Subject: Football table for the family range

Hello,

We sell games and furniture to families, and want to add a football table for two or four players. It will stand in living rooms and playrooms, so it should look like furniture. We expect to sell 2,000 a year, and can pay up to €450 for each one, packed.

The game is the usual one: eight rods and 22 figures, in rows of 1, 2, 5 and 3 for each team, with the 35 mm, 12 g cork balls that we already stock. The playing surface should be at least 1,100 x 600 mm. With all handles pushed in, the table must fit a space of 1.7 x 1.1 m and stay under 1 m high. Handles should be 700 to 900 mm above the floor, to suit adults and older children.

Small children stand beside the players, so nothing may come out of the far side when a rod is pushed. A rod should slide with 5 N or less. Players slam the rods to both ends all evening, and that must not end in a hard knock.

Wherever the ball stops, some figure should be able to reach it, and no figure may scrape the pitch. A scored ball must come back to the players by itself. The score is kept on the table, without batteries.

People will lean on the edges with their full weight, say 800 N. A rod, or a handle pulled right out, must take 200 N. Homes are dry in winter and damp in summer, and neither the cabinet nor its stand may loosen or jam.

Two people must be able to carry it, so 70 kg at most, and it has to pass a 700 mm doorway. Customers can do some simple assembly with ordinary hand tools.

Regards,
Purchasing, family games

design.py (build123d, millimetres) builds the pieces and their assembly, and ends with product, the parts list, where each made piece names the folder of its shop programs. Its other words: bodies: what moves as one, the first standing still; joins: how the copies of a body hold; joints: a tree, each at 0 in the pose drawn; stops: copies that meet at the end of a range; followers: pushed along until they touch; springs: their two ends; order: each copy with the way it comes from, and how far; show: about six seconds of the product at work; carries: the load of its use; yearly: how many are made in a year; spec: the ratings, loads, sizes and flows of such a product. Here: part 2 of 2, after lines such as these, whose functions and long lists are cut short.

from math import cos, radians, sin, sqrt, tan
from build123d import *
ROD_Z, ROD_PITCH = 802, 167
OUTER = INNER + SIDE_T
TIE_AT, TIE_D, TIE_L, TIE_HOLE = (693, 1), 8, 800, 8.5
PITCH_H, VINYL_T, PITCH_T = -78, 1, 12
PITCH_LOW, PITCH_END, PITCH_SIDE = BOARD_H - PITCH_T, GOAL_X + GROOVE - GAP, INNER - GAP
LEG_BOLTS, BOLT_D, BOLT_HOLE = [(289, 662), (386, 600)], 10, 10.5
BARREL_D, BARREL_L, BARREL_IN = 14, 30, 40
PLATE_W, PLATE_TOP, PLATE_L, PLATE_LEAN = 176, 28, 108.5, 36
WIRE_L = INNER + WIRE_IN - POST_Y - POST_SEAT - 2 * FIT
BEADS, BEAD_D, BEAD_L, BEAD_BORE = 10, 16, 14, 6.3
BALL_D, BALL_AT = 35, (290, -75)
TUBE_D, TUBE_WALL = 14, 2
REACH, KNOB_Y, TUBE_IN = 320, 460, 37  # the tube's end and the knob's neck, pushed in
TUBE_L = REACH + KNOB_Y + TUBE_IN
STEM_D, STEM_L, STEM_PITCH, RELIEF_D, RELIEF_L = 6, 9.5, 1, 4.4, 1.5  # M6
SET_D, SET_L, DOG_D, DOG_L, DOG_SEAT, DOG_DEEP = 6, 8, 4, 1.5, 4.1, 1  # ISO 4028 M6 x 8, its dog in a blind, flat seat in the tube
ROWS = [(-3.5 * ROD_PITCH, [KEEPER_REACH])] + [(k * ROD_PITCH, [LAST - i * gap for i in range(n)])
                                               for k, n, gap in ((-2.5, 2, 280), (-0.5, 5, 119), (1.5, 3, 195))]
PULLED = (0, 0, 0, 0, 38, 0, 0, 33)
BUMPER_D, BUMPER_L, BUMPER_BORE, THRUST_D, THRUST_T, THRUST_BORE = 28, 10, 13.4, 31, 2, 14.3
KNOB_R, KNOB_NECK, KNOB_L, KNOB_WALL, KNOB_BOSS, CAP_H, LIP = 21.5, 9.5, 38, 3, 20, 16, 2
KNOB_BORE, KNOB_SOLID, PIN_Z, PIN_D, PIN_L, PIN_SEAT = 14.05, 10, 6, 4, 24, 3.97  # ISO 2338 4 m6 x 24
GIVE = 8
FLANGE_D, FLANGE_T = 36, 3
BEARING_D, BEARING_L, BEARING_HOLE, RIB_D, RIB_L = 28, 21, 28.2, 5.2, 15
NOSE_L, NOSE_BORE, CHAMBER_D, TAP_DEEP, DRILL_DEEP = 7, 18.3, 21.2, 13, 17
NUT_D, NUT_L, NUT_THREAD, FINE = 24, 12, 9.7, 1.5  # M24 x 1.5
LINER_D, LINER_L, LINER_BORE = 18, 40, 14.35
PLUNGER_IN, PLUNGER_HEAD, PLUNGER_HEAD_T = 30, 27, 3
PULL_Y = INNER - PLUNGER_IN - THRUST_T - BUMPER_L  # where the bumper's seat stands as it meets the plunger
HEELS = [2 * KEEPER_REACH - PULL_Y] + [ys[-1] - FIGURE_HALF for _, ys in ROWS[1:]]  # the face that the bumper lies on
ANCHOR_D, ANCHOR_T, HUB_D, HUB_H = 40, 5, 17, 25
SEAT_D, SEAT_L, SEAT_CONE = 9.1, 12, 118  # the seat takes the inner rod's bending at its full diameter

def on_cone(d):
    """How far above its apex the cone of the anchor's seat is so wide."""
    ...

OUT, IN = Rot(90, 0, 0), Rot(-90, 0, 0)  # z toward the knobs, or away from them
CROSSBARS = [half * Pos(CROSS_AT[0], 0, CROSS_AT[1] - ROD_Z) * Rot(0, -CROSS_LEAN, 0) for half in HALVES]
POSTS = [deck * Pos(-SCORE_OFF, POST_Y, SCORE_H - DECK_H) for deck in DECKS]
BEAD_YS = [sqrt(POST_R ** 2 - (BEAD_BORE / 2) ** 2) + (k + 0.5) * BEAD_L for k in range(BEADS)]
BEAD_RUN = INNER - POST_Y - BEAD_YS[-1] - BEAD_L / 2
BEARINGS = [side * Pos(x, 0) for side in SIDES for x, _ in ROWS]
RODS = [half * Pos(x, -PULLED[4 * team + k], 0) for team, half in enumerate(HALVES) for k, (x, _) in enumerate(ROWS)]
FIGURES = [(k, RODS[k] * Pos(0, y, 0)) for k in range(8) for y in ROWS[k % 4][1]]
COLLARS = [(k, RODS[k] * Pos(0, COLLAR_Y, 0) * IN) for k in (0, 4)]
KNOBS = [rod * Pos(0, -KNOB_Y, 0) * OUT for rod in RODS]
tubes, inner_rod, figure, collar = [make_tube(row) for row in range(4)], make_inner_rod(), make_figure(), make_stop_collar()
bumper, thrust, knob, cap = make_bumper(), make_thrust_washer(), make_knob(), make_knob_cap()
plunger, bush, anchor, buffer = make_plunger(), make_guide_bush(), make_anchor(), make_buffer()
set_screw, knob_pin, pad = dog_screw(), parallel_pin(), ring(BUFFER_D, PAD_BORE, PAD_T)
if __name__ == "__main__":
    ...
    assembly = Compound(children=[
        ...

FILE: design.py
        *[rod * Pos(0, REACH, 0) * OUT * bush for rod in RODS],  # Guide bush
        *[place * figure for k, place in FIGURES if k < 4],  # Blue figure
        *[place * figure for k, place in FIGURES if k >= 4],  # Red figure
        *[place * collar for _, place in COLLARS],  # Stop collar

        *[place * Rot(0, -90, 0) * Pos(0, 0, TUBE_D / 2 - DOG_DEEP + SET_L) * set_screw for _, place in FIGURES + COLLARS],  # Set screw
        *[rod * Pos(0, HEELS[k % 4] - BUMPER_L / 2, 0) * OUT * bumper for k, rod in enumerate(RODS)],  # Bumper
        *[rod * Pos(0, HEELS[k % 4] - BUMPER_L, 0) * OUT * thrust for k, rod in enumerate(RODS)],  # Thrust washer
        *[place * knob for place in KNOBS],  # Knob
        *[place * Pos(0, 0, KNOB_L) * cap for place in KNOBS],  # Knob cap
        *[place * Pos(0, -PIN_L / 2, PIN_Z) * IN * knob_pin for place in KNOBS],  # Knob pin
        Pos(*BALL_AT, ROD_Z + PITCH_H + BALL_D / 2) * Sphere(BALL_D / 2),  # Ball-1
    ])


def made(name, material, finish, **more):
    return {name: {"folder": name.lower().replace(" ", "_"), "material": material, "finish": finish, **more}}


def thread(male, d, pitch, start, end):
    return [{"male": male, "d": d, "pitch": pitch, "from": [0, 0, start], "to": [0, 0, end]}]


STEEL = {"material": "steel", "finish": "zinc steel"}
ROW_TUBES = ("Keeper tube", "Defence tube", "Midfield tube", "Attack tube")
FACED = "MDF, beech-veneered on both faces"
DRAWN = f"precision tube {TUBE_D} +-0.08 x {TUBE_WALL}, cold-drawn half hard, 760 MPa proof stress at least"
PIECES = {
    **{name: made(name, "MDF", "beech", stock=FACED)[name] for name in ("Side panel", "Deck", "End panel", "Goal wall", "Goal cheek")},
    **made("Bearer", "beech", "beech"), **made("Pitch", "MDF", "MDF"), **made("Corner wedge", "MDF", "MDF"), **made("Left wedge", "MDF", "MDF"),
    **made("Side bank", "beech", "beech"), **made("Pitch sheet", "PVC", "#3f7a66 plastic"),
    **made("Edge strip", "beech", "beech"), **made("Ramp", "plywood", "beech"), **made("Ball guide", "beech", "beech"),
    **made("Right leg", "beech", "black paint"), **made("Left leg", "beech", "black paint"), **made("Crossbar", "beech", "black paint"),
    **made("Goal hood", "steel DC01", "#24262b paint"), **made("Goal plate", "steel DC01", "#24262b paint"), **made("Goal batten", "beech", "beech"),
    **made("Score post", "aluminium 6061-T6", "aluminium"), **made("Score wire", "stainless steel 304", "stainless steel"),
    **made("Red bead", "ABS", "#d0242a plastic", folder="bead"), **made("Blue bead", "ABS", "#2747a8 plastic", folder="bead"),
    **made("Bearing", "zinc", "zinc", threads=thread(False, NUT_D, FINE, BEARING_L, BEARING_L - TAP_DEEP)),
    **made("Bearing nut", "aluminium 6061-T6", "aluminium", threads=thread(True, NUT_D, FINE, -NUT_L, NUT_THREAD - NUT_L)),
    **made("Liner", "acetal (POM)", "black plastic"), **made("Plunger", "acetal (POM)", "black plastic"),
    **made("Bearing spring", "spring steel", "brass"),
    **made("Anchor", "zinc", "zinc", threads=thread(False, STEM_D, STEM_PITCH, 0, HUB_H - SEAT_L - 1)),
    **made("Inner rod", "alloy steel 42CrMo4", "chrome", threads=thread(True, STEM_D, STEM_PITCH, -STEM_L, on_cone(RELIEF_D) - RELIEF_L)),
    **made("Buffer", "rubber NR", "grey rubber"), **made("Guide bush", "acetal (POM)", "grey plastic"),
    **{name: made(name, "stainless steel 304", "stainless steel", stock=DRAWN)[name] for name in ROW_TUBES},
    **made("Blue figure", "aluminium A356", "#2747a8 paint", folder="figure"), **made("Red figure", "aluminium A356", "#d0242a paint", folder="figure"),
    **made("Stop collar", "aluminium 6061-T6", "aluminium"), **made("Bumper", "rubber NR", "black rubber"),
    **made("Thrust washer", "PA6", "#5a1f26 plastic"),
    **made("Knob", "ABS", "black plastic"), **made("Knob cap", "ABS", "black plastic"),
    "Dowel": {"bought": "fluted beech dowel 6 x 30", "material": "beech", "finish": "beech"},
    "Tie rod": {"bought": f"ROD M8x{TIE_L}"}, "Dome nut": {"bought": "DIN1587 M8"},
    "Tie washer": {"bought": "large washer 8.4 x 24 x 2", **STEEL}, "Leg washer": {"bought": "large washer 10.5 x 25 x 2", **STEEL},
    "Leg bolt": {"bought": "ISO7380 M10x70", **STEEL}, "Crossbar bolt": {"bought": "ISO7380 M10x90", **STEEL}, "Leg nut": {"bought": "ISO7040 M10"},
    "Barrel nut": {"bought": "barrel nut M10, 14 x 30", **STEEL,
                   "threads": [{"male": False, "d": BOLT_D, "pitch": 1.5, "from": [0, -BARREL_D / 2, 0], "to": [0, BARREL_D / 2, 0]}]},
    "Hood screw": {"bought": "TAPPING 4.2x16"}, "Batten screw": {"bought": "TAPPING 3.5x25"}, "Post screw": {"bought": "WOOD 4x40"},
    "Anchor bolt": {"bought": "small cup head bolt M5 x 40", **STEEL, "threads": thread(True, 5, 0.8, -24, -40)}, "Anchor nut": {"bought": "ISO7040 M5"},
    "Set screw": {"bought": "dog point set screw ISO 4028 M6 x 8 with locking patch", **STEEL, "threads": thread(True, SET_D, 1, 0, DOG_L - SET_L)},
    "Knob pin": {"bought": f"ISO2338 {PIN_D}x{PIN_L}", "finish": "blackened steel"},
    "Buffer washer": {"bought": "nylon washer 9.5 x 19 x 1.5", "material": "PA6", "finish": "light grey plastic"},
    "Snap ring": {"bought": "flat wire snap ring SW 18 x 1.2", "material": "spring steel", "finish": "blackened steel", "flexible": True},
    "Ball": {"bought": "cork table football ball 35", "material": "cork", "finish": "#e8d9b0 paint", "grams": 12},
}


def every(kind, count, first=1):
    return [f"{kind}-{n}" for n in range(first, first + count)]


def put(copies, way, travel):
    return {"put": copies, "from": way, "travel": travel}


def lowered(copies, way, travel):
    """Lowered into the cabinet, then pushed home."""
    return {"put": copies, "path": [[travel * v for v in way], [0, 0, 80]]}


def spot(place, z=0):
    return [round(v, 3) for v in (place * Pos(0, 0, z)).position]


UP, DOWN, NEAR, FAR = [0, 0, 1], [0, 0, -1], [0, -1, 0], [0, 1, 0]
OUTWARD, INWARD, ENDWARD, MIDWARD = (NEAR, FAR), (FAR, NEAR), ([1, 0, 0], [-1, 0, 0]), ([-1, 0, 0], [1, 0, 0])
ON_TUBES = every("Blue figure", 11) + every("Red figure", 11) + every("Stop collar", 2)
STROKES = [heel + PULL_Y for heel in HEELS]
bodies, joins, joints, stops, followers, springs, order = {"frame": ["Side panel-1"]}, [], [], [], [], [], []

for k in range(8):  # the rods and their bearings
    n, out, back = k + 1, OUTWARD[k // 4], INWARD[k // 4]
    fixed = [copy for i, (rod, _) in enumerate(FIGURES + COLLARS) if rod == k for copy in (ON_TUBES[i], f"Set screw-{i + 1}")]
    rod, plunger_body, tube = f"rod {n}", f"plunger {n}", f"{ROW_TUBES[k % 4]}-{k // 4 + 1}"
    bodies[rod] = [tube] + [f"{kind}-{n}" for kind in ("Guide bush", "Bumper", "Thrust washer", "Knob", "Knob cap", "Knob pin")] + fixed
    bodies[plunger_body] = [f"Plunger-{n}", f"Snap ring-{n}", f"Bearing spring-{n}"]
    joins += [[f"{kind}-{n}", tube, "press"] for kind in ("Guide bush", "Bumper", "Knob pin")]
    joins += [[f"Liner-{n}", f"Bearing nut-{n}", "press"], [f"Buffer-{n}", f"Inner rod-{n}", "press"],
              [f"Knob cap-{n}", f"Knob-{n}", "glue"], [f"Snap ring-{n}", f"Plunger-{n}", "snap"]]
    pushed, pulled = -PULLED[k], STROKES[k % 4] - PULLED[k] + GIVE
    joints += [{"name": rod, "type": "turn-slide", "on": "frame", "moves": rod, "at": spot(BEARINGS[k]), "axis": out, "range": [pushed, pulled]},
               {"name": plunger_body, "type": "slide", "on": "frame", "moves": plunger_body, "at": spot(BEARINGS[k]), "axis": out, "range": [0, GIVE]}]
    stops += [{"joint": f"{rod}.slide", "at": pulled, "between": [f"Thrust washer-{n}", f"Plunger-{n}"]},
              {"joint": f"{rod}.slide", "at": pushed, "between": [f"Guide bush-{n}", f"Buffer washer-{n}"]},
              {"joint": plunger_body, "at": 0, "between": [f"Snap ring-{n}", f"Bearing-{n}"]}]
    followers += [{"joint": plunger_body, "between": [f"Plunger-{n}", f"Thrust washer-{n}"], "toward": -1}]
    springs += [{"copy": f"Bearing spring-{n}", "from": [plunger_body, spot(BEARINGS[k], PLUNGER_HEAD_T - PLUNGER_IN)],
                 "to": ["frame", spot(BEARINGS[k], -FLANGE_T)]}]
    order += [{"group": f"bearing {n}", "steps": [{"put": [f"Bearing-{n}"]}, put([f"Bearing spring-{n}"], back, 10), put([f"Plunger-{n}"], back, 35),
                                                  put([f"Snap ring-{n}"], out, 25)]},
              {"group": f"nut {n}", "steps": [{"put": [f"Bearing nut-{n}"]}, put([f"Liner-{n}"], back, LINER_L + 5)]},
              {"group": f"tube {n}", "steps": [{"put": [tube]}, put([f"Guide bush-{n}"], back, 15)]},
              {"group": f"knob {n}", "steps": [{"put": [f"Knob-{n}"]}, put([f"Knob cap-{n}"], out, 10)]}]

for h, colour in enumerate(("Red", "Blue")):  # the scorers: a bead moves once those ahead of it have gone
    for i in range(BEADS):
        name, ahead = f"{colour.lower()} bead {i + 1}", {f"{colour.lower()} bead {j + 1}": BEAD_RUN for j in range(BEADS - 1, i, -1)}
        bodies[name] = [f"{colour} bead-{i + 1}"]
        joints.append({"name": name, "type": "slide", "on": "frame", "moves": name, "at": spot(POSTS[h] * Pos(0, BEAD_YS[i], 0)),
                       "axis": INWARD[h], "range": [0, BEAD_RUN], **({"after": ahead} if ahead else {})})
    order.append({"group": f"scorer {h + 1}", "steps": [{"put": [f"Score post-{h + 1}"]}, put([f"Score wire-{h + 1}"], INWARD[h], 20)]
                  + [put([copy], INWARD[h], WIRE_L) for copy in every(f"{colour} bead", BEADS)]})

for h in (0, 1):  # each side, each end and each trestle
    n, out, back = h + 1, OUTWARD[h], INWARD[h]
    boards = [f"{kind}-{end}" for end in (n, 3 - n) for kind in ("Deck", "End panel", "Goal wall") for _ in range(2)]
    dowels, cheeks, cheek_dowels = every("Dowel", 12, 12 * h + 1), every("Goal cheek", 2, 2 * h + 1), every("Dowel", 4, 4 * h + 25)
    joins += [[pin_name, to, "glue"] for pin_name, board in zip(dowels, boards) for to in (board, f"Side panel-{n}")]
    joins += [[pin_name, to, "glue"] for i, pin_name in enumerate(cheek_dowels) for to in (cheeks[i // 2], f"Goal wall-{n}")]
    joins += [[copy, f"Side panel-{n}", "glue"] for copy in every("Bearer", 3) + every("Ramp", 2) + [f"Edge strip-{n}"]]
    joins += [[f"Deck-{n}", copy, "glue"] for copy in [f"End panel-{n}", f"Goal wall-{n}"] + cheeks]
    joins += [[f"Ball guide-{n}", f"Ramp-{n}", "glue"], [f"Edge strip-{n}", "Pitch-1", "glue"], [f"Score wire-{3 - n}", f"Side panel-{n}", "glue"]]
    order += [{"group": f"side {n}", "steps": [{"put": [f"Side panel-{n}"]}, put(dowels, back, 20)]},
              {"group": f"goal {n}", "steps": [{"put": [f"Goal wall-{n}"]}, put(cheek_dowels, ENDWARD[h], 20), put(cheeks, ENDWARD[h], 30)]},
              {"group": f"return {n}", "steps": [{"put": [f"Ramp-{n}"]}, put([f"Ball guide-{n}"], UP, 30)]},
              {"group": f"trestle {n}", "steps": [{"put": [f"Crossbar-{n}"]},
                                                  put(every("Barrel nut", 2, 2 * h + 1), list(-Plane(CROSSBARS[h]).z_dir), 60)]}]
SLOPES = every("Corner wedge", 2) + every("Left wedge", 2)
joins += [[copy, to, "glue"] for copy in SLOPES + every("Side bank", 2) for to in ("Pitch-1", "Pitch sheet-1")] + [["Pitch sheet-1", "Pitch-1", "glue"]]

# The cabinet is glued up empty, drawn tight by its tie rods and left to set
WIDTH = 2 * OUTER
order += [{"group": "pitch", "steps": [{"put": ["Pitch-1"]}, put(SLOPES, UP, 30), put(every("Side bank", 2), UP, 30), put(["Pitch sheet-1"], UP, 30)]},
          put(["@side 1"], NEAR, 10), put(every("Bearer", 3), FAR, WIDTH),
          *[put([group], FAR, WIDTH) for group in ("@return 1", "@return 2", "@goal 1", "@goal 2", "@pitch")],
          put(every("End panel", 2), FAR, WIDTH), put(every("Deck", 2), FAR, WIDTH), put(["@side 2"], FAR, 30), put(every("Tie rod", 2), FAR, TIE_L + 20)]
for h, out in enumerate(OUTWARD):
    order += [put(every("Tie washer", 2, 2 * h + 1), out, 20), put(every("Dome nut", 2, 2 * h + 1), out, 20)]
order.append(put(every("Edge strip", 2), UP, 140))
for h, way in enumerate(MIDWARD):  # goals, bearings and anchors
    out, back, first = OUTWARD[h], INWARD[h], 4 * h + 1
    order += [put([f"Goal plate-{h + 1}"], [way[0] * sin(radians(PLATE_LEAN)), 0, cos(radians(PLATE_LEAN))], 160),
              put([f"Goal batten-{h + 1}"], UP, 40), put(every("Batten screw", 4, first), way, 30)]
    order += [step for n in range(first, first + 4) for step in (put([f"@bearing {n}"], back, 30), put([f"@nut {n}"], out, 20))]
    order += [put(every("Anchor", 4, first), UP, 70), put(every("Anchor bolt", 12, 12 * h + 1), back, 45), lowered(every("Anchor nut", 12, 12 * h + 1), out, 25)]
# A template on the pitch holds each row; its tube is pushed in through the bearing and the row, and the inner rod through the tube
order += [put(copies, UP, 130) for copies in (ON_TUBES, *[every(kind, 8) for kind in ("Bumper", "Thrust washer", "Buffer", "Buffer washer")])]
for h, way in enumerate(MIDWARD):
    out, rods = OUTWARD[h], range(4 * h + 1, 4 * h + 5)
    order += [put([f"@tube {n}"], out, WIDTH) for n in rods]
    order += [lowered(every("Set screw", 11, 11 * h + 1) + [f"Set screw-{23 + h}"], way, 10), put(every("Inner rod", 4, 4 * h + 1), out, TUBE_L + 100)]
    order += [put([f"@knob {n}"], out, 45) for n in rods]
for h, way in enumerate(MIDWARD):
    order += [lowered([f"@scorer {h + 1}"], OUTWARD[h], 15), put([f"Post screw-{h + 1}"], way, 50)]
order += [put(every("Knob pin", 8), UP, 30), put(every("Goal hood", 2), UP, 20), put(every("Hood screw", 8), UP, 25),
          put(["@trestle 1"], DOWN, 10), put(["@trestle 2"], DOWN, 10)]
for h in (0, 1):
    out, back = OUTWARD[h], INWARD[h]
    order += [put([f"Right leg-{h + 1}", f"Left leg-{h + 1}"], out, 60), put(every("Leg washer", 4, 4 * h + 1) + every("Leg washer", 2, 2 * h + 17), out, 10),
              put(every("Leg bolt", 4, 4 * h + 1) + every("Crossbar bolt", 2, 2 * h + 1), out, 100),
              put(every("Leg washer", 4, 4 * h + 9), back, 25), put(every("Leg nut", 4, 4 * h + 1), back, 25)]
order.append(put(["Ball-1"], UP, 200))

SHOT = PITCH_END - BALL_AT[0]
bodies["ball"] = ["Ball-1"]
joints.append({"name": "ball", "type": "slide", "on": "frame", "moves": "ball", "at": [*BALL_AT, ROD_Z + PITCH_H + BALL_D / 2], "axis": [1, 0, 0],
               "range": [0, SHOT], "loose": True})

product = {
    "name": "Football table", "yearly": 2000, "pieces": PIECES, "bodies": bodies, "joins": joins, "joints": joints, "stops": stops,
    "followers": followers, "springs": springs, "order": order,
    "show": [{"move": {"rod 1.slide": 110, "rod 2.slide": 300, "rod 3.slide": 120, "rod 6.slide": 250, "rod 7.slide": 100, "rod 8.slide": 160}, "seconds": 1.3},
             {"move": {"rod 2.slide": 120, "rod 3.slide": 20, "rod 3.turn": 360, "rod 6.slide": 20, "rod 7.turn": -40, "rod 8.slide": 0}, "seconds": 1.3},
             {"move": {"rod 4.turn": -60, "rod 7.turn": 0}, "seconds": 1},
             {"move": {"rod 4.turn": 7}, "seconds": 0.2, "steady": True},
             {"move": {"rod 4.turn": 70, "rod 5.slide": 60, "ball": SHOT}, "seconds": 0.7, "steady": True},
             {"move": {"rod 4.turn": 0, f"blue bead {BEADS}": BEAD_RUN}, "seconds": 1.3}],
    "carries": [{"on": ["Side panel-1"], "newtons": 800}, {"on": ["Deck-1"], "newtons": 800}],
    "spec": {"size": [1510, None, 900], "grams": 61000,
             "loads": [{"on": "Defence tube-1", "newtons": 200, "way": DOWN, "at": [ROWS[1][0], -60, ROD_Z]},
                       {"on": "Knob-2", "newtons": 200, "way": DOWN}, {"joint": "rod 2.turn", "newton_metres": 3}]},
}
